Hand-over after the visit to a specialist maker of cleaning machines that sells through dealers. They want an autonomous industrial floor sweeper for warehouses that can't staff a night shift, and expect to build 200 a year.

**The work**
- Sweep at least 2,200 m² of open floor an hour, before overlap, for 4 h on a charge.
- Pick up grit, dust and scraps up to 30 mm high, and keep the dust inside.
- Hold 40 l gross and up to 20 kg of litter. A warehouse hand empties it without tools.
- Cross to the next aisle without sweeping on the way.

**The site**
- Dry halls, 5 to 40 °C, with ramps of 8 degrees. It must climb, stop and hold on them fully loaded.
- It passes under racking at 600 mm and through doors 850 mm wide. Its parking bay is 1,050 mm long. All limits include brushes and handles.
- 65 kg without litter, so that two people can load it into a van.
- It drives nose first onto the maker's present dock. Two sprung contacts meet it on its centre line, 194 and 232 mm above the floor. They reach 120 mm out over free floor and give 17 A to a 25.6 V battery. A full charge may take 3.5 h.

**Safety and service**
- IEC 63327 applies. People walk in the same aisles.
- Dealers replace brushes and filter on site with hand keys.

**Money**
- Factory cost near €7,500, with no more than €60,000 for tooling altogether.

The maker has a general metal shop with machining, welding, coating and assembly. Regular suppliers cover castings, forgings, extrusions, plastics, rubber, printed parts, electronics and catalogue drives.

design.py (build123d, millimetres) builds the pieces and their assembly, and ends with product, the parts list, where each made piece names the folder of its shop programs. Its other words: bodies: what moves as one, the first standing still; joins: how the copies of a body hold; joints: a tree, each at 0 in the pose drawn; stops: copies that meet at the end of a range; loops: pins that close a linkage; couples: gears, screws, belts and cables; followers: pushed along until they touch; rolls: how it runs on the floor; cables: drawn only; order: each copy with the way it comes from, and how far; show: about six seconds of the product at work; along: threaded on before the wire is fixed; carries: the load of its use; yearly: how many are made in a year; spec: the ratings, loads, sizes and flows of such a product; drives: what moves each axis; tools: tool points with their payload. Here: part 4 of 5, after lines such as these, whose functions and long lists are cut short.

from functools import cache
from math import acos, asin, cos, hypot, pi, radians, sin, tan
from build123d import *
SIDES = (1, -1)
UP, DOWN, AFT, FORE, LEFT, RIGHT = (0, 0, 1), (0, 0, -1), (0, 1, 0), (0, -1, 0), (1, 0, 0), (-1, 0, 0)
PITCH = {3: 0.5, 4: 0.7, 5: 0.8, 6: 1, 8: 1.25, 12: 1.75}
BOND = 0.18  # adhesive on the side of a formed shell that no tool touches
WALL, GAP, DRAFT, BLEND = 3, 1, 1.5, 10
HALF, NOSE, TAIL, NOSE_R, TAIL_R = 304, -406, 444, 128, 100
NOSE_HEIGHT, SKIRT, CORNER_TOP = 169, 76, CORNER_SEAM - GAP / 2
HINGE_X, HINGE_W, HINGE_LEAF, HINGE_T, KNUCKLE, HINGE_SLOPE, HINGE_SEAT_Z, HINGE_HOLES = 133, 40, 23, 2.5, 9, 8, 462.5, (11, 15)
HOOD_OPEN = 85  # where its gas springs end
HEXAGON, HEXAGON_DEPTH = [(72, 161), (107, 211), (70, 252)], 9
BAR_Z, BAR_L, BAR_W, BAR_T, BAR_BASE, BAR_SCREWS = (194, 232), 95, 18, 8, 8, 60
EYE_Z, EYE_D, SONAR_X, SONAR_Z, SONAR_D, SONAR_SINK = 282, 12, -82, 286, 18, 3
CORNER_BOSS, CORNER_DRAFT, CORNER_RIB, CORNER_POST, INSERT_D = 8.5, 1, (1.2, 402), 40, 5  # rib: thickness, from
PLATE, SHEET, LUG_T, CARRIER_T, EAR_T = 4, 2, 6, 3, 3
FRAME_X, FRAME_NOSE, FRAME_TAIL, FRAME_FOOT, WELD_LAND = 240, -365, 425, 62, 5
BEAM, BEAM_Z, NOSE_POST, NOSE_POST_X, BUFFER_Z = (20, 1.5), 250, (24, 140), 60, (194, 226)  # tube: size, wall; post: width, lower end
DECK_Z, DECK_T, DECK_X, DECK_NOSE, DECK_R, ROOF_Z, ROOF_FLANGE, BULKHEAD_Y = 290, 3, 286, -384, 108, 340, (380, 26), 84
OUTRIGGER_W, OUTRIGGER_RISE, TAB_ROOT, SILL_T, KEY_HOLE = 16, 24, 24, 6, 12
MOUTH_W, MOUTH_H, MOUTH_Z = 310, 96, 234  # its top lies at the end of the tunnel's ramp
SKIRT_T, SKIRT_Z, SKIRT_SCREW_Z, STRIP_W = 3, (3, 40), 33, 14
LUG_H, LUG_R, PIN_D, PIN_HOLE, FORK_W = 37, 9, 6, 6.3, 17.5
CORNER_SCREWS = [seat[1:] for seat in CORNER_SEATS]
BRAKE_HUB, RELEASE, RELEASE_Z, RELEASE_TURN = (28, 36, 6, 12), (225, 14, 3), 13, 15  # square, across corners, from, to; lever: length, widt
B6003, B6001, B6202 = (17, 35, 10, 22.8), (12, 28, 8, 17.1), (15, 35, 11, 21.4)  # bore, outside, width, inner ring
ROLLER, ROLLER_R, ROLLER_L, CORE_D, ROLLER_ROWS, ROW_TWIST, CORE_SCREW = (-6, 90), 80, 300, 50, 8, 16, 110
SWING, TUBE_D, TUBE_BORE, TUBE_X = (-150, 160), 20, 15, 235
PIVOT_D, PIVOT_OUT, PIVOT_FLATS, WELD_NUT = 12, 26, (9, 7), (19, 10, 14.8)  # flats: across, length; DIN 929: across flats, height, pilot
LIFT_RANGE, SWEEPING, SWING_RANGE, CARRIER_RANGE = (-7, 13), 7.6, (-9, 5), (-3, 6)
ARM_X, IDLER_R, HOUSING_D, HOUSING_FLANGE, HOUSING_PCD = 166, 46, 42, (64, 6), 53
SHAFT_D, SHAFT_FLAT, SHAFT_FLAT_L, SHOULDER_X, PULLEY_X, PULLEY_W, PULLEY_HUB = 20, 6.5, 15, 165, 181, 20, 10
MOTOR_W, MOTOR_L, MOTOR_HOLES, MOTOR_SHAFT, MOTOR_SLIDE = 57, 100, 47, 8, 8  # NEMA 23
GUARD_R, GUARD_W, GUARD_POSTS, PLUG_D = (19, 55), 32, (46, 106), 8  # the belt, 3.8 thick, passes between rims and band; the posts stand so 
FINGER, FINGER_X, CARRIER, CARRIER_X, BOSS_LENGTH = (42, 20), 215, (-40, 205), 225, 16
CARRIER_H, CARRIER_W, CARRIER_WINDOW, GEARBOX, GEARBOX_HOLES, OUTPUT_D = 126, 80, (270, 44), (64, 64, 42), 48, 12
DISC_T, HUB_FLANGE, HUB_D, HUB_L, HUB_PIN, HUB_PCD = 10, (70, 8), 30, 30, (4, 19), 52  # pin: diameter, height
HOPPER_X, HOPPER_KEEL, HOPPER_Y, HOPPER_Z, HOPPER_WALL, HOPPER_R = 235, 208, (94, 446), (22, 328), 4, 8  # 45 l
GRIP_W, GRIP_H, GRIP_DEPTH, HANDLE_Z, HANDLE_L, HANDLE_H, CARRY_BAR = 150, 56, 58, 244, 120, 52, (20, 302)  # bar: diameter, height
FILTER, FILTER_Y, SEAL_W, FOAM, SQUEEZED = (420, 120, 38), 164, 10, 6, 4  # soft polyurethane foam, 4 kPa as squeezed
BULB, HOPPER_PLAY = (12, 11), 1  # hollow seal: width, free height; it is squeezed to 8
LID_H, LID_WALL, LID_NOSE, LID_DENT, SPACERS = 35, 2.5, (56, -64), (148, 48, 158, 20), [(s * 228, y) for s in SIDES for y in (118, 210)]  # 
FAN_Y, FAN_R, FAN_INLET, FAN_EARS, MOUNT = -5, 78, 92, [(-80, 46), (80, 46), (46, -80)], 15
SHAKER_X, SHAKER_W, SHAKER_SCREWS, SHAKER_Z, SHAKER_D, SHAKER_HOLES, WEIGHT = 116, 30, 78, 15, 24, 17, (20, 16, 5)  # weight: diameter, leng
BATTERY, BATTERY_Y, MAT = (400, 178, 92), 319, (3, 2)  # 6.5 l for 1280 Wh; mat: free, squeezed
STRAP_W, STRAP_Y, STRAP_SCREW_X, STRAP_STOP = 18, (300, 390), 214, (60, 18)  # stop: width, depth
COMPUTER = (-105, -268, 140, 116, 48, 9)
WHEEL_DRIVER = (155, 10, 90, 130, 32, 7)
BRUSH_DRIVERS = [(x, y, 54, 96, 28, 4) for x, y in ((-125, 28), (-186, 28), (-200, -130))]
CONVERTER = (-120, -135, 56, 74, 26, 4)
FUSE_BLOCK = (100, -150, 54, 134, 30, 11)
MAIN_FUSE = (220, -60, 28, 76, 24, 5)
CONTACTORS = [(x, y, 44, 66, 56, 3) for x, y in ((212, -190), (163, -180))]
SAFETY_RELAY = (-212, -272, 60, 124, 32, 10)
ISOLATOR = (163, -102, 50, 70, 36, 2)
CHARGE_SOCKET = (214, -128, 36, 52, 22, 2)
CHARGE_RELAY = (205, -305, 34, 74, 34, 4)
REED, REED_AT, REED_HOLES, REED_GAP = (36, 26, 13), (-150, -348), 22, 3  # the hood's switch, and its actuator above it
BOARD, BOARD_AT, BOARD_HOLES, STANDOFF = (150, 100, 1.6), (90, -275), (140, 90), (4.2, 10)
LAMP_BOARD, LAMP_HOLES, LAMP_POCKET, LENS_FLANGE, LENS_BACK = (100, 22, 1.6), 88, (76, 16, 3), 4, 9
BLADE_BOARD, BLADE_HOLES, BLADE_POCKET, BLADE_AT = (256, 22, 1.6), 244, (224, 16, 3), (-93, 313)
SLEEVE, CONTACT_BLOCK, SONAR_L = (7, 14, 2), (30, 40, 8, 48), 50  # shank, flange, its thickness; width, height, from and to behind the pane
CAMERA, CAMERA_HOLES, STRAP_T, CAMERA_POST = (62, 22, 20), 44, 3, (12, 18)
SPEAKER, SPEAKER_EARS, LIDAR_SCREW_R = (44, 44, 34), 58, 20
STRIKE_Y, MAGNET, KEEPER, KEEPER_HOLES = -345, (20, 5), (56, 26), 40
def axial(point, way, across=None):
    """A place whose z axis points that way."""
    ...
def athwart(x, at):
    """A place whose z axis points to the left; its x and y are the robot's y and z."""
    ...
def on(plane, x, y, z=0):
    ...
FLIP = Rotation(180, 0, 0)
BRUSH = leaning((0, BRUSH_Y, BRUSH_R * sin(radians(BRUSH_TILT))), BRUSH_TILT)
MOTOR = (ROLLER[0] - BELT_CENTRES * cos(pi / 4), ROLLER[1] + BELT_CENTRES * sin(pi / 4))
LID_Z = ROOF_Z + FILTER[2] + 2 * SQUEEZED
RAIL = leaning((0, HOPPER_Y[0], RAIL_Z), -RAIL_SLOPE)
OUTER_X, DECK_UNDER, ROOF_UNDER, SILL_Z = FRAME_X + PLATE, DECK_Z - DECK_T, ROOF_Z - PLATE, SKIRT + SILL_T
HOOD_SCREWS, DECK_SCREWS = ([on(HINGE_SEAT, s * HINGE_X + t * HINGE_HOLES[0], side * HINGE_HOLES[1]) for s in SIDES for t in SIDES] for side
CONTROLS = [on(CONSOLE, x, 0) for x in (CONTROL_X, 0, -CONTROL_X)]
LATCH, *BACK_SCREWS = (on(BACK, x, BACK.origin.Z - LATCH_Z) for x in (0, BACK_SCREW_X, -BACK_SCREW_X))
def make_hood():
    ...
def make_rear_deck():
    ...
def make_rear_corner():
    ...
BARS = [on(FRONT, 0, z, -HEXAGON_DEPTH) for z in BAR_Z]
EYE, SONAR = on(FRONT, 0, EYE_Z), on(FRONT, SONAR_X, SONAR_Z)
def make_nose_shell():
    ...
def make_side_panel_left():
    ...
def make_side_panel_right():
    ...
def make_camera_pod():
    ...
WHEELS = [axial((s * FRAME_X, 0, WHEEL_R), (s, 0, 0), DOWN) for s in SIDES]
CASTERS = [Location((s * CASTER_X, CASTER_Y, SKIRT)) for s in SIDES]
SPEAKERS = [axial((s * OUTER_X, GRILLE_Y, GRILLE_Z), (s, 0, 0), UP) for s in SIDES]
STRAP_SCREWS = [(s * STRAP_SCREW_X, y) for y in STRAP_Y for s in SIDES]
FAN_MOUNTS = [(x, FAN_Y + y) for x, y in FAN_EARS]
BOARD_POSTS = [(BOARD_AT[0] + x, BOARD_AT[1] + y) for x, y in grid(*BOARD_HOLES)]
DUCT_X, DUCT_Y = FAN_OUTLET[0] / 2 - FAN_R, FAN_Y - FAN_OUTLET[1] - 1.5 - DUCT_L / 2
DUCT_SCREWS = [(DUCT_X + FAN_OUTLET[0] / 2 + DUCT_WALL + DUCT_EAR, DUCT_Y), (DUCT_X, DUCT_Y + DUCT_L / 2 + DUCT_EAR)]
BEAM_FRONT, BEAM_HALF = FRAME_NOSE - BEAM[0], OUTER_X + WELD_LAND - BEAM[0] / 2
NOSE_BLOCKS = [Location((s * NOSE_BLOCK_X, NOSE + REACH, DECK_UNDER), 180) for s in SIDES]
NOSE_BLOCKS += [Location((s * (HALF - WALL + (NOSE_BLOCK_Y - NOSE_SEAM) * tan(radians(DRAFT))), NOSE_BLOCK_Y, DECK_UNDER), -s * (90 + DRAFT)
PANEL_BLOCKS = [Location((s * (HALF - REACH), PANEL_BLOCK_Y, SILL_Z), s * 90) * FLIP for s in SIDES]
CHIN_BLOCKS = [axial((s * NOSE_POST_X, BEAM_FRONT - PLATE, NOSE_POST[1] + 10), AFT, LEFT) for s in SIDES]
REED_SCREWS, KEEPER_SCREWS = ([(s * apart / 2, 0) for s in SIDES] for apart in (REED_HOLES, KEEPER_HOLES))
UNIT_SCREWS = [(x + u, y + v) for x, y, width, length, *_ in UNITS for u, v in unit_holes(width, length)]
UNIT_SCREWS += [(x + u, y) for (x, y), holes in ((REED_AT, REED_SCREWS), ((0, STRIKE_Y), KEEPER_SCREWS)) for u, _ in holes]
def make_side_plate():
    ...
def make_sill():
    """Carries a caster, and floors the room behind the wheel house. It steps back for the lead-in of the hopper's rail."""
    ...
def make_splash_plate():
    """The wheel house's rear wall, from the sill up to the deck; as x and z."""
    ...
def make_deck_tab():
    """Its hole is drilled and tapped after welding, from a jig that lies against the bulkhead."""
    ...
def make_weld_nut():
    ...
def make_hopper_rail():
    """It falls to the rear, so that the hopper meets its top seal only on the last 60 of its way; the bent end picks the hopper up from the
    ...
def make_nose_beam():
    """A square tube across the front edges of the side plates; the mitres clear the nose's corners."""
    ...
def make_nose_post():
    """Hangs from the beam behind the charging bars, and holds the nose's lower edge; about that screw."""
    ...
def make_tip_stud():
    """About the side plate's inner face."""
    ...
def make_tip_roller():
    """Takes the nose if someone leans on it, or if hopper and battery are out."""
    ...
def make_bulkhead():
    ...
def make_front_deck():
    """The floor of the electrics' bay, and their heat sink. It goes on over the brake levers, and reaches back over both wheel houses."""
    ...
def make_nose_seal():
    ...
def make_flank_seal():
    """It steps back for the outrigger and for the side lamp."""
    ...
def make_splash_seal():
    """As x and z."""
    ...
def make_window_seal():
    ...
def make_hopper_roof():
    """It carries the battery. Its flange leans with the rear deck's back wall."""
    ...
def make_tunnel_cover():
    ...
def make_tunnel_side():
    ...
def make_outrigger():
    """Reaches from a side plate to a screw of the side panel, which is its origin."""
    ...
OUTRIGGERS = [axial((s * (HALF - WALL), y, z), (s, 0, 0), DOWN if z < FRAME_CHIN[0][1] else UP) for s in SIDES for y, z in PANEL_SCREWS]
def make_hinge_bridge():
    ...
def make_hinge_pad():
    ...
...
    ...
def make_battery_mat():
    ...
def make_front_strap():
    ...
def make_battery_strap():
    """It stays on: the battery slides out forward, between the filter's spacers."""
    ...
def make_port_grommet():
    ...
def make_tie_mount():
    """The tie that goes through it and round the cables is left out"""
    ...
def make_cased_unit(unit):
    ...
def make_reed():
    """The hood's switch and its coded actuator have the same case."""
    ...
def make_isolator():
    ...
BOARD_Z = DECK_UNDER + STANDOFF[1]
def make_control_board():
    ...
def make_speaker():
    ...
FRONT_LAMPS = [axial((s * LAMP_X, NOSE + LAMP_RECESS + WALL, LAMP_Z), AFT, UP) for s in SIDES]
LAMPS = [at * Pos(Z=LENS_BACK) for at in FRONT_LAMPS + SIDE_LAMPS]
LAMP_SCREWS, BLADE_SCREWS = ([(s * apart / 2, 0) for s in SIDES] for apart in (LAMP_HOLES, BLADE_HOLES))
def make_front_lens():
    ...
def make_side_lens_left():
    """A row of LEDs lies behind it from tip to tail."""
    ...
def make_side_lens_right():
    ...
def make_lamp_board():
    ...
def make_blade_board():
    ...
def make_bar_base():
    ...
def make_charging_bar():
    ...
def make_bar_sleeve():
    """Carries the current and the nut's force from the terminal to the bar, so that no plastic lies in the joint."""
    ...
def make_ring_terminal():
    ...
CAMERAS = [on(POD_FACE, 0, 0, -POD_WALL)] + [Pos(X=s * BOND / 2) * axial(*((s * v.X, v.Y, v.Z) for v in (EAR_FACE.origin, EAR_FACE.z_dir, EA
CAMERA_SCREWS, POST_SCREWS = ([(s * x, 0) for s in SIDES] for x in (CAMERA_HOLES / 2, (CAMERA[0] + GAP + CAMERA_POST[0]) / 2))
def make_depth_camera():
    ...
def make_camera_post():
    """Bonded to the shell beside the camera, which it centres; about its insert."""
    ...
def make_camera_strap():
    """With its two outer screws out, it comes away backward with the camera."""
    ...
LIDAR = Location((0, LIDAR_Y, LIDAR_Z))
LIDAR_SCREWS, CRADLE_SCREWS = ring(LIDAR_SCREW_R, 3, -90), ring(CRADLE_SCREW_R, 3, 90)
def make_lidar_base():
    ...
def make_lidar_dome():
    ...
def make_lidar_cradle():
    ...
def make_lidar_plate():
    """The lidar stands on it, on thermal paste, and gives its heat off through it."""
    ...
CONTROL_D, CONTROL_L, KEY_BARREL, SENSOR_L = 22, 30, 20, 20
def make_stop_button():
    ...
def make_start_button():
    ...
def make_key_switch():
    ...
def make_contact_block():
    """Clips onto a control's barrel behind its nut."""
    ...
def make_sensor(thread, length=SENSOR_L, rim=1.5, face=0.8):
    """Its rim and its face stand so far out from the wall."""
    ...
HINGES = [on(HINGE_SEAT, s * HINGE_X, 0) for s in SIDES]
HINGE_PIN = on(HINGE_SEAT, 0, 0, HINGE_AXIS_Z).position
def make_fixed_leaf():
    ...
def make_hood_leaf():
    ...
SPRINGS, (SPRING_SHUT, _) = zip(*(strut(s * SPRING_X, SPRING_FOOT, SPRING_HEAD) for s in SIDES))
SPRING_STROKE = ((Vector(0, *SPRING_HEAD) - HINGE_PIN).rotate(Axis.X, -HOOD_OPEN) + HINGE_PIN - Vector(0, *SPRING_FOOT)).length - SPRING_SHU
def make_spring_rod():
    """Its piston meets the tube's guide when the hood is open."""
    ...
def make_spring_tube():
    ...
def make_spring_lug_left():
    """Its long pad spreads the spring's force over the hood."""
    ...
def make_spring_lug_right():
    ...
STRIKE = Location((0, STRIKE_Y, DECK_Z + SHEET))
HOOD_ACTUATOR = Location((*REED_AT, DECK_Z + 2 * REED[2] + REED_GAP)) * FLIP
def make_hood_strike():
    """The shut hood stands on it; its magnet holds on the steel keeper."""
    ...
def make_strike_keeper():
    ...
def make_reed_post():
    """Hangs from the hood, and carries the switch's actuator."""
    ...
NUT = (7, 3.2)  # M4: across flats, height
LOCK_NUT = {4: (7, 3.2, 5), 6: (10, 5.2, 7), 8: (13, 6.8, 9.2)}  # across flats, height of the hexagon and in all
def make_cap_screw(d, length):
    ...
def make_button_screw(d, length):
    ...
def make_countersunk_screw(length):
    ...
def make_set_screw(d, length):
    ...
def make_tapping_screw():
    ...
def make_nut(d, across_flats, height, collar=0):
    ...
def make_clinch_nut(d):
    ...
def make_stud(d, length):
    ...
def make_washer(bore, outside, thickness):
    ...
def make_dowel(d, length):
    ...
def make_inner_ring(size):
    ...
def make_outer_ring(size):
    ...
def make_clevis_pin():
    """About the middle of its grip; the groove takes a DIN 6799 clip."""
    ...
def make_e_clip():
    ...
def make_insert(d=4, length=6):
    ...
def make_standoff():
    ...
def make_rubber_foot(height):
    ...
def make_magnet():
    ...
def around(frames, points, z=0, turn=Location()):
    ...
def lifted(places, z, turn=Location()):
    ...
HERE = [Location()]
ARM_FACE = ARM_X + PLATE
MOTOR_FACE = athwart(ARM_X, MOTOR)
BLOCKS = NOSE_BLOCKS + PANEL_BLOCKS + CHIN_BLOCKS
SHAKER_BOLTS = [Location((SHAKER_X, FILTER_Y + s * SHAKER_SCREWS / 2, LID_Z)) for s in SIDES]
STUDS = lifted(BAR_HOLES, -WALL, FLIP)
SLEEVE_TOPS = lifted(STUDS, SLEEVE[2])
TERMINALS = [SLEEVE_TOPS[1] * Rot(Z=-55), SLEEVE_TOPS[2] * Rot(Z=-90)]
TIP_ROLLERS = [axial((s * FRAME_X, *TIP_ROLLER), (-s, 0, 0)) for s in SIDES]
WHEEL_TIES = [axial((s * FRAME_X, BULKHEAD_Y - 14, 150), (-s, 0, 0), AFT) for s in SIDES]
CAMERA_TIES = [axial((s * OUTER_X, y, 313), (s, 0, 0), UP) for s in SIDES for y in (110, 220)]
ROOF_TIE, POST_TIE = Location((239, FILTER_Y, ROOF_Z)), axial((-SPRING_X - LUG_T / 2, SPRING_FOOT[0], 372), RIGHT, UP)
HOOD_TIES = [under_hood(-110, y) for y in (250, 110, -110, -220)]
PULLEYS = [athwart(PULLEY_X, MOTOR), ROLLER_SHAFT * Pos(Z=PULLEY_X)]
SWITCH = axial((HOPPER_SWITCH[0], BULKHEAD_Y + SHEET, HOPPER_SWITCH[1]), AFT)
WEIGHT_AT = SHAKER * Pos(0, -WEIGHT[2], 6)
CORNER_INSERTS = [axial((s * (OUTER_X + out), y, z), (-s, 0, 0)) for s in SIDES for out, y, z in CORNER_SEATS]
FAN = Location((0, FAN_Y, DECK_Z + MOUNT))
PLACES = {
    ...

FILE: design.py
    "Handle washer": lifted(HANDLE_HOLES, -HOPPER_WALL, FLIP),
    "Carry washer": CARRY_HOLES,
    "Carry screw": lifted(CARRY_HOLES, 1.6),
    "Spacer": around(HERE, SPACERS, ROOF_Z),
    "Thumb screw": around(HERE, SPACERS, PLENUM_Z),
    "Shaker bar screw": lifted(SHAKER_BOLTS, 0, FLIP),
    "Shaker bar nut": lifted(SHAKER_BOLTS, WALL + SHEET),
    "Shaker motor screw": around([SHAKER], [(s * SHAKER_HOLES / 2, 0) for s in SIDES], SHEET),
    "Shaker foot": [Location((SHAKER_X - 5, FILTER_Y + s * 18, PLENUM_Z)) for s in SIDES],
    "Fan mount": around(HERE, FAN_MOUNTS, DECK_Z),
    "Fan screw": around([FAN], FAN_EARS, EAR_T),
    "Strap screw": around(HERE, STRAP_SCREWS, ROOF_Z + SHEET),
    "Brush driver": [Location((*unit[:2], DECK_Z)) for unit in BRUSH_DRIVERS],
    "Contactor": [Location((*unit[:2], DECK_Z)) for unit in CONTACTORS],
    "Unit screw": around(HERE, UNIT_SCREWS + DUCT_SCREWS, DECK_Z + SHEET),
    "Standoff": around(HERE, BOARD_POSTS, DECK_UNDER),
    "Board screw": around(HERE, BOARD_POSTS, BOARD_Z + BOARD[2]),
    "Reed insert": around([HOOD_ACTUATOR], REED_SCREWS),
    "Reed screw": around([HOOD_ACTUATOR], REED_SCREWS, SHEET),
    "Tie mount": WHEEL_TIES + CAMERA_TIES + [ROOF_TIE, POST_TIE] + HOOD_TIES,
    "Speaker": SPEAKERS,
    "Speaker screw": around(SPEAKERS, [(s * SPEAKER_EARS / 2, 0) for s in SIDES], SHEET),
    "Rear corner": [Location(), Location((0, 0, SKIRT + CORNER_TOP), (0, 180, 0))],
    "Corner insert": CORNER_INSERTS,
    "Corner post": CORNER_INSERTS[2:4] + CORNER_INSERTS[6:],
    "Corner screw": [axial((s * FRAME_X, *p), (-s, 0, 0)) for s in SIDES for p in CORNER_SCREWS],
    **dict.fromkeys(["Mounting block", "Block insert"], BLOCKS),
    "Block screw": lifted(NOSE_BLOCKS, DECK_T) + lifted(CHIN_BLOCKS, PLATE),
    "Sill screw": lifted(PANEL_BLOCKS, SILL_T),
    "Deck screw": BACK_SCREWS,
    "Panel screw": lifted(OUTRIGGERS, WALL + BOND / 2),
    "Front lens": FRONT_LAMPS,
    "Lamp board": lifted(LAMPS[:2], LAMP_BOARD[2], FLIP),
    "Blade board": lifted(LAMPS[2:], BLADE_BOARD[2], FLIP),
    "Lamp screw": around(LAMPS[:2], LAMP_SCREWS, LAMP_BOARD[2]) + around(LAMPS[2:], BLADE_SCREWS, BLADE_BOARD[2]),
    "Bar base": BARS,
    "Charging bar": lifted(BARS, BAR_BASE),
    "Bar stud": lifted(STUDS, 9.2),
    "Bar sleeve": STUDS,
    "Bar washer": SLEEVE_TOPS[::3],
    "Bar spring washer": lifted(SLEEVE_TOPS, 0.8),
    "Bar nut": lifted(SLEEVE_TOPS, 1.3),
    "Ring terminal": TERMINALS,
    "Depth camera": CAMERAS,
    "Camera strap": lifted(CAMERAS, -CAMERA[2], FLIP),
    **dict.fromkeys(["Camera post", "Post insert"], around(CAMERAS, POST_SCREWS, -CAMERA[2], FLIP)),
    "Camera screw": around(CAMERAS, CAMERA_SCREWS + POST_SCREWS, -CAMERA[2] - STRAP_T, FLIP),
    "Cradle insert": around([LIDAR], CRADLE_SCREWS, 0, FLIP),
    "Lidar screw": around([LIDAR], LIDAR_SCREWS + CRADLE_SCREWS, -STRAP_T, FLIP),
    "Control nut": lifted(CONTROLS, -WALL, FLIP),
    "Contact block": CONTROLS,
    "Sensor nut": [EYE * Pos(Z=-WALL) * FLIP, SWITCH * Pos(Z=-SHEET) * FLIP, HOPPER_ACTUATOR * Pos(Z=-HOPPER_WALL) * FLIP],
    **dict.fromkeys(["Fixed leaf", "Hood leaf"], HINGES),
    "Backing plate": around(HINGES, [(0, -HINGE_HOLES[1])], -WALL - PLATE),
    **dict.fromkeys(["Spring rod", "Spring tube"], SPRINGS),
    "Hinge screw": lifted(DECK_SCREWS + HOOD_SCREWS, HINGE_T),
}


def on_deck(unit):
    return Location((*unit[:2], DECK_Z))


def all_at(name, piece):
    return [at * piece for at in PLACES[name]]


if __name__ == "__main__":
    assembly = Compound(children=[
        *all_at("Side plate", make_side_plate()),  # Side plate
        *all_at("Sill", make_sill()),  # Sill
        *all_at("Hopper rail", make_hopper_rail()),  # Hopper rail
        Pos(0, FRAME_NOSE - BEAM[0] / 2, BEAM_Z) * make_nose_beam(),  # Nose beam-1
        *all_at("Nose post", make_nose_post()),  # Nose post
        *all_at("Nose buffer", make_rubber_foot(BEAM_FRONT - PLATE - NOSE - HEXAGON_DEPTH - WALL)),  # Nose buffer
        *all_at("Tip stud", make_tip_stud()),  # Tip stud
        *all_at("Tip roller", make_tip_roller()),  # Tip roller
        *all_at("Tip nut", make_nut(8, *LOCK_NUT[8])),  # Tip nut
        axial((0, BULKHEAD_Y + SHEET, 0), FORE, LEFT) * make_bulkhead(),  # Bulkhead-1
        Location() * make_front_deck(),  # Front deck-1
        *all_at("Deck tab", make_deck_tab()),  # Deck tab
        *all_at("Deck bolt", make_button_screw(4, 8)),  # Deck bolt
        *all_at("Splash plate", make_splash_plate()),  # Splash plate
        *all_at("Splash seal", make_splash_seal()),  # Splash seal
        *all_at("Flank seal", make_flank_seal()),  # Flank seal
        Pos(Z=DECK_Z) * make_nose_seal(),  # Nose seal-1
        Pos(Z=DECK_Z) * make_window_seal(),  # Window seal-1
        Location() * make_hopper_roof(),  # Hopper roof-1
        Location() * make_tunnel_cover(),  # Tunnel cover-1
        *all_at("Tunnel side", make_tunnel_side()),  # Tunnel side
        *all_at("Outrigger", make_outrigger()),  # Outrigger
        Location() * make_hinge_bridge(),  # Hinge bridge-1
        *all_at("Hinge pad", make_hinge_pad()),  # Hinge pad
        athwart(0, ACTUATOR_FOOT) * make_actuator_lug(),  # Actuator lug-1
        *all_at("Spring post", make_spring_post()),  # Spring post
        *all_at("Deck nut", make_clinch_nut(4)),  # Deck nut
        LATCH * Pos(Z=-WALL - PLATE - 0.04) * FLIP * make_clinch_nut(5),  # Catch nut-1
        *all_at("Axle block", make_axle_block()),  # Axle block
        *all_at("Block bolt", make_cap_screw(8, 20)),  # Block bolt
        *all_at("Axle clamp", make_axle_clamp()),  # Axle clamp
        *all_at("Clamp screw", make_cap_screw(8, 35)),  # Clamp screw
        *all_at("Wheel axle", make_wheel_axle()),  # Wheel axle
        *all_at("Stator", make_stator()),  # Stator
        *all_at("Magnet ring", make_magnet_ring()),  # Magnet ring
        *all_at("Brake body", make_brake_body()),  # Brake body
        *all_at("Brake disc", make_brake_disc()),  # Brake disc
        *all_at("Brake lever", make_brake_lever()),  # Brake lever
        *all_at("Brake screw", make_cap_screw(4, 12)),  # Brake screw
        *all_at("Encoder head", make_encoder_head()),  # Encoder head
        *all_at("Encoder ring", make_encoder_ring()),  # Encoder ring
        *all_at("Wheel rim", make_wheel_rim()),  # Wheel rim
        *all_at("Wheel cover", make_wheel_cover()),  # Wheel cover
        *all_at("Wheel cap", make_wheel_cap()),  # Wheel cap
        *all_at("Tyre", make_tyre()),  # Tyre
        *all_at("Lead bush", make_lead_bush()),  # Lead bush
        *all_at("Lip seal", make_lip_seal()),  # Lip seal
        *all_at("Cover bearing inner", make_inner_ring(B6003)),  # Cover bearing inner
        *all_at("Cover bearing outer", make_outer_ring(B6003)),  # Cover bearing outer
        *all_at("Cap bearing inner", make_inner_ring(B6001)),  # Cap bearing inner
        *all_at("Cap bearing outer", make_outer_ring(B6001)),  # Cap bearing outer
        *all_at("Cover screw", make_countersunk_screw(12)),  # Cover screw
        *all_at("Cap screw", make_cap_screw(4, 16)),  # Cap screw
        *all_at("Caster plate", make_caster_plate()),  # Caster plate
        *all_at("Caster fork", make_caster_fork()),  # Caster fork
        *all_at("Caster wheel", make_caster_wheel()),  # Caster wheel
        *all_at("Caster bolt", make_cap_screw(6, 18)),  # Caster bolt
        *all_at("Caster nut", make_nut(6, *LOCK_NUT[6])),  # Caster nut
        athwart(0, SWING) * make_pivot_tube(),  # Pivot tube-1
        athwart(ARM_X, SWING) * make_motor_arm(),  # Motor arm-1
        athwart(-ARM_FACE, SWING) * make_idler_arm(),  # Idler arm-1
        athwart(0, SWING) * make_lift_lever(),  # Lift lever-1

        *all_at("Lift finger", make_lift_finger()),  # Lift finger
        *all_at("Lift pin", make_dowel(PIN_D, 20)),  # Lift pin
        *all_at("Pivot ball", make_pivot_ball()),  # Pivot ball
        *all_at("Pivot race", make_pivot_race()),  # Pivot race
        *all_at("Weld nut", make_weld_nut()),  # Weld nut
        *all_at("Pivot pin", make_pivot_pin()),  # Pivot pin
        *all_at("Pivot nut", make_nut(PIVOT_D, 18, 6)),  # Pivot nut
        *all_at("Bearing housing", make_bearing_housing()),  # Bearing housing
        *all_at("Roller bearing inner", make_inner_ring(B6202)),  # Roller bearing inner
        *all_at("Roller bearing outer", make_outer_ring(B6202)),  # Roller bearing outer
        *all_at("Housing screw", make_cap_screw(4, 10)),  # Housing screw
        ROLLER_SHAFT * make_roller_shaft(),  # Roller shaft-1
        *all_at("Roller half", make_roller_half()),  # Roller half
        *all_at("Bristle row", make_bristle_row()),  # Bristle row
        *all_at("Core screw", make_cap_screw(5, 16)),  # Core screw
        MOTOR_FACE * make_roller_motor(),  # Roller motor-1
        MOTOR_FACE * make_roller_motor_shaft(),  # Roller motor shaft-1
        *all_at("Motor screw", make_cap_screw(5, 10)),  # Motor screw
        PULLEYS[0] * make_motor_pulley(),  # Motor pulley-1
        PULLEYS[0] * axial((MOTOR_SHAFT / 2 - 0.5 + 5, 0, MOTOR_PULLEY[2]), LEFT) * make_set_screw(4, 5),  # Motor pulley screw-1
        PULLEYS[1] * make_roller_pulley(),  # Roller pulley-1
        PULLEYS[1] * axial((SHAFT_FLAT + 8, 0, ROLLER_PULLEY[2]), LEFT) * make_set_screw(5, 8),  # Roller pulley screw-1
        athwart(PULLEY_X + PULLEY_W / 2, SWING) * make_belt(),  # Belt-1
        GUARD * make_guard_band(),  # Guard band-1
        *all_at("Guard post", make_spacer(GUARD_W)),  # Guard post
        GUARD * Pos(Z=GUARD_W) * make_guard_lid(),  # Guard lid-1
        GUARD * Pos(*GUARD_PLUG, GUARD_W) * make_guard_plug(),  # Guard plug-1
        *all_at("Guard screw", make_button_screw(4, 8)),  # Guard screw
        ACTUATOR * make_actuator_case(),  # Actuator case-1
        ACTUATOR * make_actuator_rod(),  # Actuator rod-1
        *all_at("Clevis pin", make_clevis_pin()),  # Clevis pin
        *all_at("Pin clip", make_e_clip()),  # Pin clip
        on(BRUSH, 0, 0, CARRIER_H) * make_carrier_plate(),  # Carrier plate-1
        *all_at("Carrier arm", make_carrier_arm()),  # Carrier arm
        *all_at("Carrier boss", make_carrier_boss()),  # Carrier boss
        *all_at("Gearmotor", make_gearmotor()),  # Gearmotor
        *all_at("Gearmotor shaft", make_gearmotor_shaft()),  # Gearmotor shaft
        *all_at("Gearmotor screw", make_cap_screw(5, 10)),  # Gearmotor screw
        *all_at("Brush hub", make_brush_hub()),  # Brush hub
        *all_at("Hub pin", make_dowel(HUB_PIN[0], HUB_D)),  # Hub pin
        *all_at("Brush disc", make_brush_disc()),  # Brush disc
        *all_at("Brush cone", make_brush_cone()),  # Brush cone
        *all_at("Brush screw", make_cap_screw(5, 16)),  # Brush screw
        Location() * make_throw_plate(),  # Throw plate-1
        *all_at("Throw nut", make_clinch_nut(4)),  # Throw nut
        *all_at("Throw screw", make_button_screw(4, 6)),  # Throw screw
        FLAP * make_litter_flap(),  # Litter flap-1
        *all_at("Flap nut", make_clinch_nut(4)),  # Flap nut
        *all_at("Flap washer", make_washer(4.3, 12, 1)),  # Flap washer
        *all_at("Flap screw", make_button_screw(4, 8)),  # Flap screw
        REAR_SKIRT * make_long_skirt(),  # Long skirt-1
        REAR_SKIRT * Pos(Z=SKIRT_T) * make_long_strip(),  # Long strip-1
        *all_at("Side skirt", make_side_skirt()),  # Side skirt
        *all_at("Side strip", make_side_strip()),  # Side strip
        *all_at("Skirt screw", make_button_screw(4, 8)),  # Skirt screw
        Location() * make_hopper(),  # Hopper-1
        HANDLE * make_handle(),  # Handle-1
        *all_at("Handle washer", make_washer(5.3, 10, 1)),  # Handle washer
        *all_at("Handle screw", make_cap_screw(5, 12)),  # Handle screw
        CARRY_HOLES[1] * Pos(Z=-HOPPER_WALL) * make_carry_bar(),  # Carry bar-1
        *all_at("Carry washer", make_washer(6.4, 12, 1.6)),  # Carry washer
        *all_at("Carry screw", make_button_screw(6, 16)),  # Carry screw
        HOPPER_ACTUATOR * make_sensor(12),  # Hopper code magnet-1
        *all_at("Hopper stop", make_rubber_foot(HOPPER_Y[0] - BULKHEAD_Y - SHEET - HOPPER_PLAY)),  # Hopper stop
        Pos(0, TOP_Y, ROOF_UNDER) * FLIP * make_hopper_seal(),  # Hopper seal-1
        axial((0, BULKHEAD_Y + SHEET, MOUTH_Z), AFT, LEFT) * make_mouth_seal(),  # Mouth seal-1
        *all_at("Filter seal", make_filter_seal()),  # Filter seal
        Pos(0, FAN_Y, LID_Z - FOAM) * make_fan_seal(),  # Fan seal-1
        Pos(0, FILTER_Y, ROOF_Z + SQUEEZED) * make_filter(),  # Filter-1
        Pos(Z=LID_Z) * make_plenum_floor(),  # Plenum floor-1
        Pos(Z=PLENUM_Z + BOND) * make_plenum_lid(),  # Plenum lid-1
        *all_at("Spacer", make_spacer(LID_Z - ROOF_Z)),  # Spacer
        *all_at("Thumb screw", make_thumb_screw()),  # Thumb screw
        SHAKER * make_shaker_bar(),  # Shaker bar-1
        *all_at("Shaker bar screw", make_button_screw(4, 12)),  # Shaker bar screw
        *all_at("Shaker bar nut", make_nut(4, *LOCK_NUT[4])),  # Shaker bar nut
        *all_at("Shaker foot", make_rubber_foot(8)),  # Shaker foot
        SHAKER * make_shaker_motor(),  # Shaker motor-1
        SHAKER * make_shaker_shaft(),  # Shaker shaft-1
        *all_at("Shaker motor screw", make_cap_screw(3, 5)),  # Shaker motor screw
        WEIGHT_AT * make_shaker_weight(),  # Shaker weight-1
        WEIGHT_AT * WEIGHT_SCREW * Pos(Z=11.5 - WEIGHT[0] / 2 - WEIGHT[2]) * make_set_screw(3, 10),  # Weight screw-1
        FAN * make_fan_casing(),  # Fan casing-1
        FAN * make_impeller(),  # Impeller-1
        Pos(DUCT_X, DUCT_Y, DECK_Z) * make_exhaust_duct(),  # Exhaust duct-1
        *all_at("Fan mount", make_rubber_mount()),  # Fan mount
        *all_at("Fan screw", make_button_screw(4, 8)),  # Fan screw
        Pos(0, BATTERY_Y, ROOF_Z) * make_battery_mat(),  # Battery mat-1
        Pos(0, BATTERY_Y, BATTERY_Z) * make_battery(),  # Battery-1
        Pos(0, STRAP_Y[0], ROOF_Z) * make_front_strap(),  # Front strap-1
        Location((0, STRAP_Y[1], ROOF_Z), 180) * make_battery_strap(),  # Battery strap-1
        *all_at("Strap screw", make_button_screw(4, 6)),  # Strap screw
        on_deck(COMPUTER) * make_cased_unit(COMPUTER),  # Computer-1
        on_deck(WHEEL_DRIVER) * make_cased_unit(WHEEL_DRIVER),  # Wheel driver-1
        *all_at("Brush driver", make_cased_unit(BRUSH_DRIVERS[0])),  # Brush driver
        on_deck(CONVERTER) * make_cased_unit(CONVERTER),  # Converter-1
        on_deck(FUSE_BLOCK) * make_cased_unit(FUSE_BLOCK),  # Fuse block-1
        on_deck(MAIN_FUSE) * make_cased_unit(MAIN_FUSE),  # Main fuse-1
        *all_at("Contactor", make_cased_unit(CONTACTORS[0])),  # Contactor
        on_deck(SAFETY_RELAY) * make_cased_unit(SAFETY_RELAY),  # Safety relay-1
        on_deck(ISOLATOR) * make_isolator(),  # Isolator-1
        on_deck(CHARGE_SOCKET) * make_cased_unit(CHARGE_SOCKET),  # Charge socket-1
        on_deck(CHARGE_RELAY) * make_cased_unit(CHARGE_RELAY),  # Charge relay-1
        on_deck(REED_AT) * make_reed(),  # Hood switch-1
        on_deck((0, STRIKE_Y)) * make_strike_keeper(),  # Strike keeper-1
        *all_at("Unit screw", make_button_screw(4, 8)),  # Unit screw
        *all_at("Standoff", make_standoff()),  # Standoff
        Pos(*BOARD_AT, BOARD_Z) * make_control_board(),  # Control board-1
        *all_at("Board screw", make_cap_screw(3, 8)),  # Board screw
        Pos(*LID_PORT, LID_Z) * make_port_grommet(),  # Port grommet-1
        *all_at("Tie mount", make_tie_mount()),  # Tie mount
        SWITCH * make_sensor(12),  # Hopper switch-1
        *all_at("Speaker", make_speaker()),  # Speaker
        *all_at("Speaker screw", make_button_screw(4, 6)),  # Speaker screw
        Location() * make_nose_shell(),  # Nose shell-1
        Pos(X=BOND / 2) * make_side_panel_left(),  # Left panel-1
        Pos(X=-BOND / 2) * make_side_panel_right(),  # Right panel-1
        *all_at("Panel screw", make_button_screw(4, 8)),  # Panel screw
        *all_at("Rear corner", make_rear_corner()),  # Rear corner
        *all_at("Corner insert", make_insert()),  # Corner insert
        *all_at("Corner post", make_spacer(CORNER_POST)),  # Corner post
        *all_at("Corner screw", make_button_screw(4, 10)),  # Corner screw
        Location() * make_rear_deck(),  # Rear deck-1
        *all_at("Mounting block", make_mounting_block()),  # Mounting block
        *all_at("Block insert", make_insert()),  # Block insert
        *all_at("Block screw", make_button_screw(4, 10)),  # Block screw
        *all_at("Sill screw", make_button_screw(4, 12)),  # Sill screw
        *all_at("Deck screw", make_button_screw(4, 8)),  # Deck screw
        LATCH * make_catch_pivot(),  # Catch pivot-1
        LATCH * make_turn_catch(),  # Turn catch-1
        *all_at("Front lens", make_front_lens()),  # Front lens
        Location() * make_side_lens_left(),  # Left lens-1
        Location() * make_side_lens_right(),  # Right lens-1
        *all_at("Lamp board", make_lamp_board()),  # Lamp board
        *all_at("Blade board", make_blade_board()),  # Blade board
        *all_at("Lamp screw", make_tapping_screw()),  # Lamp screw
        *all_at("Bar base", make_bar_base()),  # Bar base
        *all_at("Charging bar", make_charging_bar()),  # Charging bar
        *all_at("Bar washer", make_washer(4.3, 9, 0.8)),  # Bar washer
        *all_at("Bar spring washer", make_washer(4.3, 9, 0.5)),  # Bar spring washer
        *all_at("Bar sleeve", make_bar_sleeve()),  # Bar sleeve
        *all_at("Bar stud", make_stud(4, 25)),  # Bar stud
        *all_at("Bar nut", make_nut(4, *NUT)),  # Bar nut
        *all_at("Ring terminal", make_ring_terminal()),  # Ring terminal
        EYE * make_sensor(EYE_D),  # Docking camera-1
        *all_at("Sensor nut", make_nut(12, 17, 4)),  # Sensor nut
        SONAR * make_sensor(SONAR_D, SONAR_L, 0.8, -SONAR_SINK),  # Sonar-1
        SONAR * Pos(Z=-WALL) * FLIP * make_nut(SONAR_D, 24, 4),  # Sonar nut-1
        *all_at("Depth camera", make_depth_camera()),  # Depth camera
        *all_at("Camera strap", make_camera_strap()),  # Camera strap
        *all_at("Camera post", make_camera_post()),  # Camera post
        *all_at("Post insert", make_insert(3, 4)),  # Post insert
        *all_at("Camera screw", make_cap_screw(3, 8)),  # Camera screw
        Location() * make_hood(),  # Hood-1
        Location() * make_camera_pod(),  # Camera pod-1
        LIDAR * make_lidar_cradle(),  # Lidar cradle-1
        *all_at("Cradle insert", make_insert(3, 4)),  # Cradle insert
        LIDAR * Pos(Z=-STRAP_T) * make_lidar_plate(),  # Lidar plate-1
        LIDAR * make_lidar_base(),  # Lidar base-1
        LIDAR * make_lidar_dome(),  # Lidar dome-1
        *all_at("Lidar screw", make_cap_screw(3, 8)),  # Lidar screw
        CONTROLS[0] * make_stop_button(),  # Stop button-1
        CONTROLS[1] * make_start_button(),  # Start button-1
        CONTROLS[2] * make_key_switch(),  # Key switch-1
        *all_at("Control nut", make_nut(CONTROL_D, 25, 4)),  # Control nut
        *all_at("Contact block", make_contact_block()),  # Contact block
        *all_at("Fixed leaf", make_fixed_leaf()),  # Fixed leaf
        *all_at("Hood leaf", make_hood_leaf()),  # Hood leaf
        *all_at("Backing plate", make_backing_plate()),  # Backing plate
        *all_at("Hinge screw", make_countersunk_screw(10)),  # Hinge screw
        Location() * make_spring_lug_left(),  # Left spring lug-1
        Location() * make_spring_lug_right(),  # Right spring lug-1
        *all_at("Spring rod", make_spring_rod()),  # Spring rod
        *all_at("Spring tube", make_spring_tube()),  # Spring tube
        Location() * make_hood_strike(),  # Hood strike-1
        STRIKE * make_magnet(),  # Magnet-1
        Location() * make_reed_post(),  # Reed post-1
        *all_at("Reed insert", make_insert()),  # Reed insert
        HOOD_ACTUATOR * make_reed(),  # Hood code magnet-1
        *all_at("Reed screw", make_button_screw(4, 8)),  # Reed screw
    ])


# ======== The product ========

STEEL, ALLOY = "mild steel S235", "aluminium 6061-T6"
GREY, BLACK, COATED, BRIGHT = "#3c3d3f paint", "black plastic", "black paint", "zinc steel"


def made(material, finish, *names):
    return {name: {"folder": name.lower().replace(" ", "_"), "material": material, "finish": finish} for name in names}


def standard(size, *names, **more):
    return {name: {"bought": size, **more} for name in names}


def unit(name, material, finish, grams, *threads):
    return {"bought": name, "material": material, "finish": finish, "grams": grams, **({"threads": list(threads)} if threads else {})}


def thread(d, start, end, male=False, pitch=None):
    return {"male": male, "d": d, "pitch": pitch or PITCH[d], "from": list(start), "to": list(end)}


def tapped_at(d, points, z0, z1):
    return [thread(d, (*p, z0), (*p, z1)) for p in points]


def barrel(d, length):
    return thread(d, (0, 0, 0), (0, 0, -length), True, 1)


def panel_nut(d, height):
    return unit(f"panel nut M{d}x1", "brass C360", "nickel", d // 3, thread(d, (0, 0, 0), (0, 0, height), pitch=1))


def hexagon_spacer(length):
    return unit(f"hexagon spacer M4 x {length}, male and female", "steel", BRIGHT, round(0.4 * length), thread(4, (0, 0, 0), (0, 0, -5), True), thread(4, (0, 0, length), (0, 0, length - 10)))


def set_screw_hole(bore, hub, z, d):
    return thread(d, (hub / 2, 0, z), (bore / 2, 0, z))


def c(*names, of=(0, 1)):
    """The copies of these pieces; of = (k, n) takes the k-th of n equal shares."""
    shares = [(name, len(PLACES.get(name, HERE)) // of[1]) for name in names]
    return [f"{name}-{of[0] * count + k + 1}" for name, count in shares for k in range(count)]


def pairs(kind, first, second):
    """Joins copy by copy, or one copy to many."""
    a, b = (c(names) if isinstance(names, str) else names for names in (first, second))
    return [[a[k * len(a) // max(len(a), len(b))], b[k * len(b) // max(len(a), len(b))], kind] for k in range(max(len(a), len(b)))]


def xyz(vector):
    return [round(v, 5) + 0.0 for v in vector]


def way_of(place):
    return Plane(place).z_dir


def put(copies, way=UP, travel=60):
    return {"put": copies, "from": xyz(way), "travel": travel}


def fit(*names, of=(0, 1), travel=30, sense=1):
    """Puts copies along their own z axes, those that come the same way in one step."""
    steps = {}
    for copy in c(*names, of=of):
        name, k = copy.rsplit("-", 1)
        steps.setdefault(tuple(xyz(way_of(PLACES[name][int(k) - 1]) * sense)), []).append(copy)
    return [put(copies, way, travel) for way, copies in steps.items()]


def group(name, first, *steps):
    return {"group": name, "steps": [{"put": first}, *steps]}


def hinge(name, parent, at, axis=LEFT, **more):
    return {"name": name, "type": "hinge", "on": parent, "moves": name, "at": xyz(at), "axis": xyz(axis), **more}


def slide(name, parent, place, span, **more):
    return {**hinge(name, parent, place.position, way_of(place), range=span, **more), "type": "slide"}


def drive(joint, by, rated, peak, speed, brake=False):
    return {"joint": joint, "by": by, "rated": rated, "peak": peak, "speed": speed, "brake": brake}


CASTER_UNIT = "swivel caster, 50 mm PU wheel, plate with 4 holes, 60 kg"
HUB_UNIT = "frameless outrunner motor 108, 24 V 150 W, 6 N m, with Hall sensors"
BRAKE_UNIT, ENCODER_UNIT = "slim spring-applied brake 100 x 17, 24 V 20 W, 8 N m, with latching hand release and its microswitch", "magnetic ring encoder 5 V, 1024 lines"
TIP_UNIT, BULB_UNIT = "guide roller 40 x 14, PU on a ball bearing, M8 stud, 100 kg", "self-adhesive hollow D seal 12 x 11, EPDM sponge, 0.02 N/mm when squeezed by 3, cut to length"
ROLLER_UNIT, BRUSH_UNIT = "roller brush 160 x 300 in two half shells, eight rows of nylon bristles", "side brush 380, nylon bristles in a PP disc"
MOTOR_UNIT, GEAR_UNIT = "brushless motor NEMA 23, 24 V 150 W, 3000 rpm, with Hall sensors", "brushless worm gear motor 24 V 50 W, 25:1, with Hall sensors"
LIFT_UNIT, SPRING_UNIT = "self-locking linear actuator 24 V 20 W, 300 N, stroke 20, with end switches", "gas spring 6/15, 50 N, stroke 130, with clevises"
PIVOT_UNIT = "spherical plain bearing GE 8 C, PTFE lined, 8 x 16 x 8"
FAN_UNIT, SHAKER_UNIT = "brushless motor 24 V 80 W with centrifugal fan and driver", "DC motor 370, 24 V 12 W"
CATCH_UNIT, HINGE_UNIT, LIDAR_UNIT = "spring-loaded turn catch 60 N with ramps and detent, 7 mm take-up, M5 stud", "stainless butt hinge 40 x 46", "32-line dome lidar 12 V 8 W, Ethernet"

PIECES = {
    **made(STEEL, COATED, "Side plate", "Sill", "Hopper rail", "Nose beam", "Nose post", "Bulkhead", "Deck tab", "Splash plate", "Hopper roof", "Tunnel cover", "Tunnel side", "Outrigger", "Hinge pad", "Actuator lug", "Spring post"),
    **made("structural steel S355", COATED, "Hinge bridge"),
    **made(STEEL, COATED, "Pivot tube", "Motor arm", "Idler arm", "Guard band", "Lift lever", "Lift finger", "Carrier plate", "Carrier arm", "Carrier boss"),
    **made(STEEL, BRIGHT, "Axle clamp", "Long strip", "Side strip", "Shaker bar", "Shaker weight", "Front strap", "Battery strap", "Backing plate", "Guard lid", "Throw plate", "Strike keeper"),
    **made("steel C45", BRIGHT, "Wheel axle", "Pivot pin", "Roller shaft"),
    **made("brass C360", "nickel", "Bar sleeve"),
    **made(ALLOY, "aluminium", "Axle block", "Wheel rim", "Bearing housing", "Brush hub", "Carry bar"),
    **made("aluminium 5052-H32", "aluminium", "Plenum floor", "Front deck", "Camera strap"),
    **made(ALLOY, GREY, "Wheel cover", "Wheel cap"),
    **made("rubber EPDM", "black rubber", "Long skirt", "Side skirt"),
    **made("rubber NR", "black rubber", "Litter flap"),
    **made("foam", "black foam", "Filter seal", "Fan seal", "Battery mat", "Nose seal", "Flank seal", "Splash seal", "Window seal"),
    **made("HDPE", "#3c3d3f plastic", "Hopper"),
    **made("ABS", BLACK, "Plenum lid"),
    **made("ABS", GREY, "Hood", "Rear deck", "Nose shell", "Left panel", "Right panel", "Rear corner"),
    **made("PA12", GREY, "Camera pod"),
    **made("PA12", BLACK, "Mounting block", "Camera post", "Reed post", "Lidar cradle", "Left spring lug", "Right spring lug", "Hood strike", "Exhaust duct"),
    **made("PC", "#f4fbfc plastic", "Front lens", "Left lens", "Right lens"),
    **made("acetal (POM)", "#46484a plastic", "Bar base"),
    **made("copper", "nickel", "Charging bar"),
    **made("FR4", "green plastic", "Control board"),
    **made("FR4", "white plastic", "Lamp board", "Blade board"),
    **made("aluminium 5052-H32", "black anodised aluminium", "Lidar plate"),
    # Machine screws that have no lock nut go in with medium threadlocker; those that pass through plastic have a nylon patch instead
    **standard("ISO4762 M8x35", "Clamp screw"),
    **standard("ISO4762 M8x20", "Block bolt"),
    **standard("ISO4762 M6x18", "Caster bolt"),
    **standard("ISO4762 M5x16", "Brush screw", "Core screw"),
    **standard("ISO4762 M5x12", "Handle screw"),
    **standard("ISO4762 M5x10", "Motor screw", "Gearmotor screw"),
    **standard("ISO4762 M4x16", "Cap screw", finish="blackened steel"),
    **standard("ISO4762 M4x12", "Brake screw"),
    **standard("ISO4762 M4x10", "Housing screw"),
    **standard("ISO4762 M3x8", "Camera screw", "Lidar screw", "Board screw"),
    **standard("ISO4762 M3x5", "Shaker motor screw"),
    **standard("ISO7380 M6x16", "Carry screw"),
    **standard("ISO7380 M4x12", "Shaker bar screw", "Sill screw"),
    **standard("ISO7380 M4x10", "Corner screw", "Block screw"),
    **standard("ISO7380 M4x8", "Panel screw", "Deck screw", finish="blackened steel"),
    **standard("ISO7380 M4x8", "Unit screw", "Guard screw", "Skirt screw", "Flap screw", "Deck bolt", "Reed screw", "Fan screw"),
    **standard("ISO7380 M4x6", "Speaker screw", "Strap screw", "Throw screw"),
    **standard("ISO10642 M4x12", "Cover screw"),
    **standard("ISO10642 M4x10", "Hinge screw", finish="blackened steel"),
    **standard("ISO4026 M5x8", "Roller pulley screw"),
    **standard("ISO4026 M4x5", "Motor pulley screw"),
    **standard("ISO4026 M3x10", "Weight screw"),
    **standard("TAPPING 2.9x9.5", "Lamp screw"),
    **standard("ROD M4x25", "Bar stud"),
    **standard("ISO7040 M8", "Tip nut"),
    **standard("ISO7040 M6", "Caster nut"),
    **standard("ISO10511 M4", "Shaker bar nut"),
    **standard("ISO4035 M12", "Pivot nut"),
    **standard("ISO4032 M4", "Bar nut"),
    **standard("DIN137 M4", "Bar spring washer"),
    **standard("CLINCH M5", "Catch nut"),
    **standard("CLINCH M4", "Deck nut", "Flap nut", "Throw nut"),
    **standard("ISO7089 M6", "Carry washer"),
    **standard("ISO7089 M5", "Handle washer"),
    **standard("ISO7089 M4", "Bar washer"),
    **standard("ISO2338 6x20", "Lift pin"),
    **standard("ISO2338 4x30", "Hub pin"),
    **standard("DIN6799 4", "Pin clip"),
    **standard("INSERT M4x6", "Block insert", "Corner insert", "Reed insert"),
    **standard("INSERT M3x4", "Post insert", "Cradle insert"),
    **standard("STANDOFF M3x10", "Standoff"),
    **standard("FOOT 12x7", "Hopper stop"),
    **standard("FOOT 12x5", "Nose buffer"),
    **standard("FOOT 12x8", "Shaker foot"),
    **standard("MAGNET 20x5", "Magnet"),
    **{f"{name} bearing {part}": unit(f"ball bearing {size}", "steel", "steel", grams * share) for name, size, grams in (("Cover", "6003-2RS C3", 39), ("Cap", "6001-2RS C3", 21), ("Roller", "6202-2RS", 45)) for part, share in (("inner", 0.25), ("outer", 0.75))},
    "Stator": unit(HUB_UNIT, "steel", "copper", 780),
    "Magnet ring": unit(HUB_UNIT, "steel", "steel", 350),
    "Brake body": unit(BRAKE_UNIT, "steel", BRIGHT, 660),
    "Brake disc": unit(BRAKE_UNIT, "bakelite", BLACK, 30),
    "Brake lever": unit(BRAKE_UNIT, "steel", "#c0281e paint", 90),
    "Tip stud": unit(TIP_UNIT, "steel", BRIGHT, 20, thread(8, (0, 0, 0), (0, 0, -16), True)),
    "Tip roller": unit(TIP_UNIT, "PA6", BLACK, 30),
    "Mouth seal": unit(BULB_UNIT, "foam", "black rubber", 20),
    "Hopper seal": unit(BULB_UNIT, "foam", "black rubber", 32),
    "Guard plug": unit("blind grommet 8 for 2 mm sheet", "rubber EPDM", "black rubber", 0.4),
    "Encoder head": unit(ENCODER_UNIT, "FR4", "green paint", 12),
    "Encoder ring": unit(ENCODER_UNIT, "steel", "steel", 25),
    "Tyre": unit("solid tyre 165 x 46", "rubber", "#38393b rubber", 360),
    "Lead bush": unit("nylon snap bush 7 mm", "PA6", BLACK, 0.1),
    "Lip seal": unit("shaft seal 17 x 28 x 5, DIN 3760", "rubber NBR", "black rubber", 4),
    "Caster plate": unit(CASTER_UNIT, "steel", "blackened steel", 95),
    "Caster fork": unit(CASTER_UNIT, "steel", "blackened steel", 100),
    "Caster wheel": unit(CASTER_UNIT, "PA6", BLACK, 50),
    "Pivot ball": unit(PIVOT_UNIT, "steel", "steel", 3),
    "Pivot race": unit(PIVOT_UNIT, "steel", "steel", 4),
    "Weld nut": unit("hexagon weld nut DIN 929 M12", "steel", COATED, 14, thread(PIVOT_D, (0, 0, -1.2), (0, 0, WELD_NUT[1]))),
    "Flap washer": unit("large washer ISO 7093 M4", "steel", BRIGHT, 0.8),
    "Roller half": unit(ROLLER_UNIT, "PP", BLACK, 225),
    "Bristle row": unit(ROLLER_UNIT, "nylon bristles", "#26272a plastic", 43),
    "Roller motor": unit(MOTOR_UNIT, "aluminium", COATED, 1150, *tapped_at(5, MOTOR_SCREWS, 0, -10)),
    "Roller motor shaft": unit(MOTOR_UNIT, "steel", "steel", 25),
    "Motor pulley": unit("timing pulley HTD 15-5M-15", "aluminium", "aluminium", 27, set_screw_hole(*MOTOR_PULLEY)),
    "Roller pulley": unit("timing pulley HTD 60-5M-15", "aluminium", "aluminium", 250, set_screw_hole(*ROLLER_PULLEY)),
    "Belt": unit("timing belt HTD 585-5M-15", "rubber CR", "black rubber", 35),
    "Actuator case": unit(LIFT_UNIT, "aluminium", "aluminium", 560),
    "Actuator rod": unit(LIFT_UNIT, "steel", "steel", 110),
    "Clevis pin": unit("clevis pin 6 x 20 with groove", "steel", BRIGHT, 5),
    "Gearmotor": unit(GEAR_UNIT, "aluminium", "aluminium", 1050, *tapped_at(5, GEARBOX_SCREWS, 0, 10)),
    "Gearmotor shaft": unit(GEAR_UNIT, "steel", "steel", 50),
    "Brush disc": unit(BRUSH_UNIT, "PP", "#141415 plastic", 150),
    "Brush cone": unit(BRUSH_UNIT, "nylon bristles", "#333436 plastic", 260),
    "Handle": unit("bow handle 120 x 57, M5", "aluminium", COATED, 45, *tapped_at(5, [(s * HANDLE_L / 2, 0) for s in SIDES], 0, 10)),
    "Filter": unit("pleated polyester panel filter 420 x 120", "PP", "#e8e6dc plastic", 420),
    "Spacer": hexagon_spacer(LID_Z - ROOF_Z),
    "Guard post": hexagon_spacer(GUARD_W),
    "Corner post": hexagon_spacer(CORNER_POST),
    "Thumb screw": unit("knurled thumb screw DIN 464 M4x10", "steel", BRIGHT, 8, thread(4, (0, 0, 0), (0, 0, -10), True)),
    "Shaker motor": unit(SHAKER_UNIT, "steel", BRIGHT, 58, *tapped_at(3, [(s * SHAKER_HOLES / 2, 0) for s in SIDES], 0, -4)),
    "Shaker shaft": unit(SHAKER_UNIT, "steel", "steel", 2),
    "Fan casing": unit(FAN_UNIT, "PA6-GF30", BLACK, 720),
    "Impeller": unit(FAN_UNIT, "PA6-GF30", BLACK, 160),
    "Fan mount": unit("anti-vibration mount 15 x 15, M4 male and female", "rubber NR", "black rubber", 7, thread(4, (0, 0, 0), (0, 0, -6), True), thread(4, (0, 0, MOUNT), (0, 0, MOUNT - 6))),
    "Battery": unit("LiFePO4 battery 25.6 V 50 Ah with BMS protection and thermistor", "ABS", "#22324a plastic", 11000),
    "Computer": unit("navigation computer 12 V 25 W with radio, inertial unit and audio amplifier", "aluminium", "aluminium", 750),

    "Wheel driver": unit("dual servo driver 24 V, 2 x 15 A, CAN, with brake outputs that hold at half voltage, and two-channel safe torque off", "aluminium", COATED, 380),
    "Brush driver": unit("brushless motor driver 24 V 15 A, CAN", "aluminium", COATED, 150),
    "Converter": unit("DC/DC converter 24 V to 12 V 10 A with input fuse", "aluminium", "aluminium", 140),
    "Fuse block": unit("blade fuse block 32 V, six ways, with negative bus and cover", "PA6", BLACK, 170),
    "Main fuse": unit("covered fuse holder 32 V with three fuses, 40 A, 25 A and 10 A", "PA6", BLACK, 80),
    "Contactor": unit("contactor 50 A with mirror contact, coil 24 V 3 W", "PA6", BLACK, 280),
    "Safety relay": unit("safety relay 24 V 3 W, three two-channel inputs with cross-fault detection, feedback loop, five redundant safety contacts 6 A", "PA6", "yellow plastic", 220),
    "Isolator": unit("battery isolator switch 32 V 100 A", "PA6-GF30", "#c0281e plastic", 130),
    "Charge socket": unit("charging socket 50 A with dust cap", "PC", "#8a8c8e plastic", 50),
    "Charge relay": unit("relay 30 A, coil 24 V 2 W", "PA6", BLACK, 80),
    "Hood switch": unit("coded two-channel reed switch 36 x 26, 24 V 0.5 A, on within 5 mm of its actuator, off beyond 15", "PBT-GF30", "yellow plastic", 18),
    "Hood code magnet": unit("coded multi-pole magnet 36 x 26, the matched actuator of the hood's interlock", "PBT-GF30", "yellow plastic", 20),
    "Hopper switch": unit("coded two-channel reed switch M12, 24 V 0.5 A, on within 8 mm of its actuator, off beyond 18", "PBT-GF30", "yellow plastic", 15, barrel(12, SENSOR_L)),
    "Hopper code magnet": unit("coded multi-pole magnet M12, the matched actuator of the hopper's interlock", "PBT-GF30", "yellow plastic", 10, barrel(12, SENSOR_L)),
    "Ring terminal": unit("insulated ring terminal M4, 6 mm2", "copper", "nickel", 2),
    "Port grommet": unit("grommet 3 x 6.4 for a 3 mm wall", "rubber EPDM", "black rubber", 0.3),
    "Tie mount": unit("self-adhesive cable tie mount 19 x 19", "PA6", BLACK, 0.8),
    "Speaker": unit("boxed speaker 4 ohm 5 W", "ABS", BLACK, 65),
    "Catch pivot": unit(CATCH_UNIT, "steel", COATED, 10, thread(5, (0, 0, 0), (0, 0, -10), True)),
    "Turn catch": unit(CATCH_UNIT, "zinc", COATED, 34),
    "Docking camera": unit("docking camera M12, USB 5 V 1 W", "aluminium", "#2a2b2d paint", 12, barrel(EYE_D, SENSOR_L)),
    "Sonar": unit("ultrasonic sensor M18, 24 V 0.5 W, NPN open-collector output", "PBT-GF30", GREY, 30, barrel(SONAR_D, SONAR_L)),
    "Sensor nut": panel_nut(12, 4),
    "Sonar nut": panel_nut(SONAR_D, 4),
    "Control nut": panel_nut(CONTROL_D, 4),
    "Contact block": unit("clip-on holder with two contact blocks for a 22 mm control, 24 V 3 A", "PA6", BLACK, 30),
    "Depth camera": unit("depth camera, USB 5 V 2.5 W", "aluminium", "#18191b paint", 60, *tapped_at(3, CAMERA_SCREWS, -CAMERA[2], 6 - CAMERA[2])),
    "Lidar base": unit(LIDAR_UNIT, "aluminium", "#2c3848 paint", 230, *tapped_at(3, LIDAR_SCREWS, 0, 7)),
    "Lidar dome": unit(LIDAR_UNIT, "glass", "chrome", 35),
    "Stop button": unit("emergency stop button 22 mm, two break contacts, 24 V 3 A", "PA6", "#a01418 plastic", 35, barrel(CONTROL_D, CONTROL_L)),
    "Start button": unit("push button 22 mm, 24 V 3 A", "PA6", "#1c1c1e plastic", 25, barrel(CONTROL_D, CONTROL_L)),
    "Key switch": unit("key switch 22 mm, 24 V 5 A, with its key", "zinc", "chrome", 60, barrel(CONTROL_D, CONTROL_L)),
    "Fixed leaf": unit(HINGE_UNIT, "stainless steel 304", "stainless steel", 26),
    "Hood leaf": unit(HINGE_UNIT, "stainless steel 304", "stainless steel", 22),
    "Spring rod": unit(SPRING_UNIT, "steel", "chrome", 75),
    "Spring tube": unit(SPRING_UNIT, "steel", COATED, 115),
}

HANDS = ("left", "right")
BODIES = {
    "frame": ["Bulkhead-1"],
    "swing": [*c("Pivot tube", "Motor arm", "Idler arm", "Lift lever", "Lift finger", "Lift pin", "Bearing housing", "Roller bearing outer", "Housing screw", "Roller motor", "Motor screw", "Belt"),
              *c("Guard band", "Guard post", "Guard lid", "Guard plug", "Guard screw"), *c("Pivot race", of=(0, 2))],
    "roller": c("Roller shaft", "Roller half", "Bristle row", "Core screw", "Roller bearing inner", "Roller pulley", "Roller pulley screw"),
    "roller rotor": c("Roller motor shaft", "Motor pulley", "Motor pulley screw"),
    "actuator": [*c("Actuator case"), "Clevis pin-1", "Pin clip-1"],
    "lift": [*c("Actuator rod"), "Clevis pin-2", "Pin clip-2"],
    "carrier": [*c("Carrier plate", "Carrier arm", "Carrier boss", "Gearmotor", "Gearmotor screw"), *c("Pivot race", of=(1, 2))],
    "fan": c("Impeller"),
    "shaker": c("Shaker shaft", "Shaker weight", "Weight screw"),
    "hopper": [*c("Hopper", "Handle", "Handle washer", "Handle screw", "Carry bar", "Carry washer", "Carry screw", "Hopper code magnet"), "Sensor nut-3"],
    "catch": c("Turn catch"),
    "hood": [*c("Hood", "Camera pod", "Lidar cradle", "Cradle insert", "Lidar plate", "Lidar base", "Lidar dome", "Lidar screw", "Stop button", "Start button", "Key switch", "Control nut", "Contact block", "Hood leaf", "Backing plate", "Hood strike", "Magnet"),
             *c("Reed post", "Reed insert", "Hood code magnet", "Reed screw"), *c("Depth camera", "Camera strap", "Camera post", "Post insert", "Camera screw", of=(0, 3)),
             *c("Hinge screw", of=(1, 2)), *c("Left spring lug", "Right spring lug"), *c("Tie mount")[-len(HOOD_TIES) :]],
}
JOINTS = [
    hinge("swing", "frame", (0, *SWING), range=SWING_RANGE),
    hinge("roller", "swing", (0, *ROLLER)),
    hinge("roller rotor", "swing", (ARM_X, *MOTOR)),
    hinge("actuator", "frame", ACTUATOR.position, range=[-2, 2]),
    slide("lift", "actuator", ACTUATOR, LIFT_RANGE),
    hinge("carrier", "frame", (0, *CARRIER), range=CARRIER_RANGE),
    hinge("fan", "frame", FAN.position, UP),
    hinge("shaker", "frame", SHAKER.position),
    hinge("catch", "frame", LATCH.position, way_of(LATCH), holds_by=["Turn catch-1", "Catch pivot-1"]),
    slide("hopper", "frame", axial(RAIL.origin, RAIL.y_dir), [-HOPPER_PLAY, HOPPER_Y[1] - HOPPER_Y[0] + 10], comes_out=True, after={"catch": 90}),
]
DRIVES = [
    drive("roller", c("Roller motor", "Roller motor shaft"), 1.8, 4.5, 4500),
    drive("lift", c("Actuator case", "Actuator rod"), 300, 400, 10, True),  # its brake is its self-locking screw
    drive("fan", c("Fan casing", "Impeller"), 0.15, 0.3, 24000),
    drive("shaker", c("Shaker motor", "Shaker shaft"), 0.015, 0.06, 25200),
]
for k, hand in enumerate(HANDS):
    side = (k, 2)
    BODIES[f"{hand} wheel"] = c("Wheel rim", "Tyre", "Magnet ring", "Wheel cover", "Wheel cap", "Lip seal", "Cover bearing outer", "Cap bearing outer", "Brake disc", "Encoder ring", "Cover screw", "Cap screw", of=side)
    BODIES[f"{hand} caster"], BODIES[f"{hand} caster wheel"] = c("Caster fork", of=side), c("Caster wheel", of=side)
    BODIES[f"{hand} brake lever"], BODIES[f"{hand} tip roller"] = c("Brake lever", of=side), c("Tip roller", of=side)
    BODIES[f"{hand} brush"] = c("Gearmotor shaft", "Brush hub", "Hub pin", "Brush disc", "Brush cone", "Brush screw", of=side)
    BODIES[f"{hand} spring rod"], BODIES[f"{hand} spring"] = ([*c(part, of=side), *c("Clevis pin", "Pin clip", of=(pin + k, 6))] for part, pin in (("Spring rod", 2), ("Spring tube", 4)))
    JOINTS += [slide(f"{hand} spring", f"{hand} spring rod", SPRINGS[k], [0, SPRING_STROKE], holds_by=c("Spring tube", "Spring rod", of=side)),  # by its gas, not by a brake
               hinge(f"{hand} spring rod", "frame", SPRINGS[k].position, RIGHT, range=[0, 90])]
    JOINTS += [hinge(f"{hand} wheel", "frame", WHEELS[k].position), hinge(f"{hand} brush", "carrier", BRUSHES[k].position, BRUSH.z_dir),
               hinge(f"{hand} caster", "frame", CASTERS[k].position, UP), hinge(f"{hand} caster wheel", f"{hand} caster", PLACES["Caster wheel"][k].position)]
    JOINTS += [hinge(f"{hand} brake lever", "frame", WHEELS[k].position, way_of(WHEELS[k]), range=[0, RELEASE_TURN], holds_by=c("Brake lever", "Brake body", of=side)), hinge(f"{hand} tip roller", "frame", TIP_ROLLERS[k].position)]
    DRIVES += [drive(f"{hand} wheel", c("Stator", "Magnet ring", of=side), 6, 15, 840, True), drive(f"{hand} brush", c("Gearmotor", "Gearmotor shaft", of=side), 2.5, 5, 720)]
JOINTS += [hinge("hood", "frame", HINGE_PIN, RIGHT, range=[0, HOOD_OPEN])]

JOINS = [
    # MIG fillet welds
    *(join for other in ("Side plate", "Tunnel cover", "Tunnel side", "Hopper roof") for join in pairs("weld", "Bulkhead", other)),
    *(join for other in ("Sill", "Hopper rail", "Nose beam", "Outrigger", "Deck tab", "Splash plate", "Hopper roof") for join in pairs("weld", "Side plate", other)),
    *pairs("weld", c("Side plate") * 2, "Weld nut"), *pairs("weld", "Sill", "Splash plate"),
    *pairs("weld", "Tunnel side", "Tunnel cover"), *pairs("weld", "Nose beam", c("Nose post", "Actuator lug")),
    *pairs("weld", "Hinge bridge", "Hopper roof"), *pairs("weld", "Hinge bridge", "Hinge pad"), *pairs("weld", "Spring post", "Hopper roof"),
    *pairs("weld", "Pivot tube", c("Motor arm", "Idler arm", "Lift lever", "Lift finger")), *pairs("weld", "Motor arm", "Guard band"),
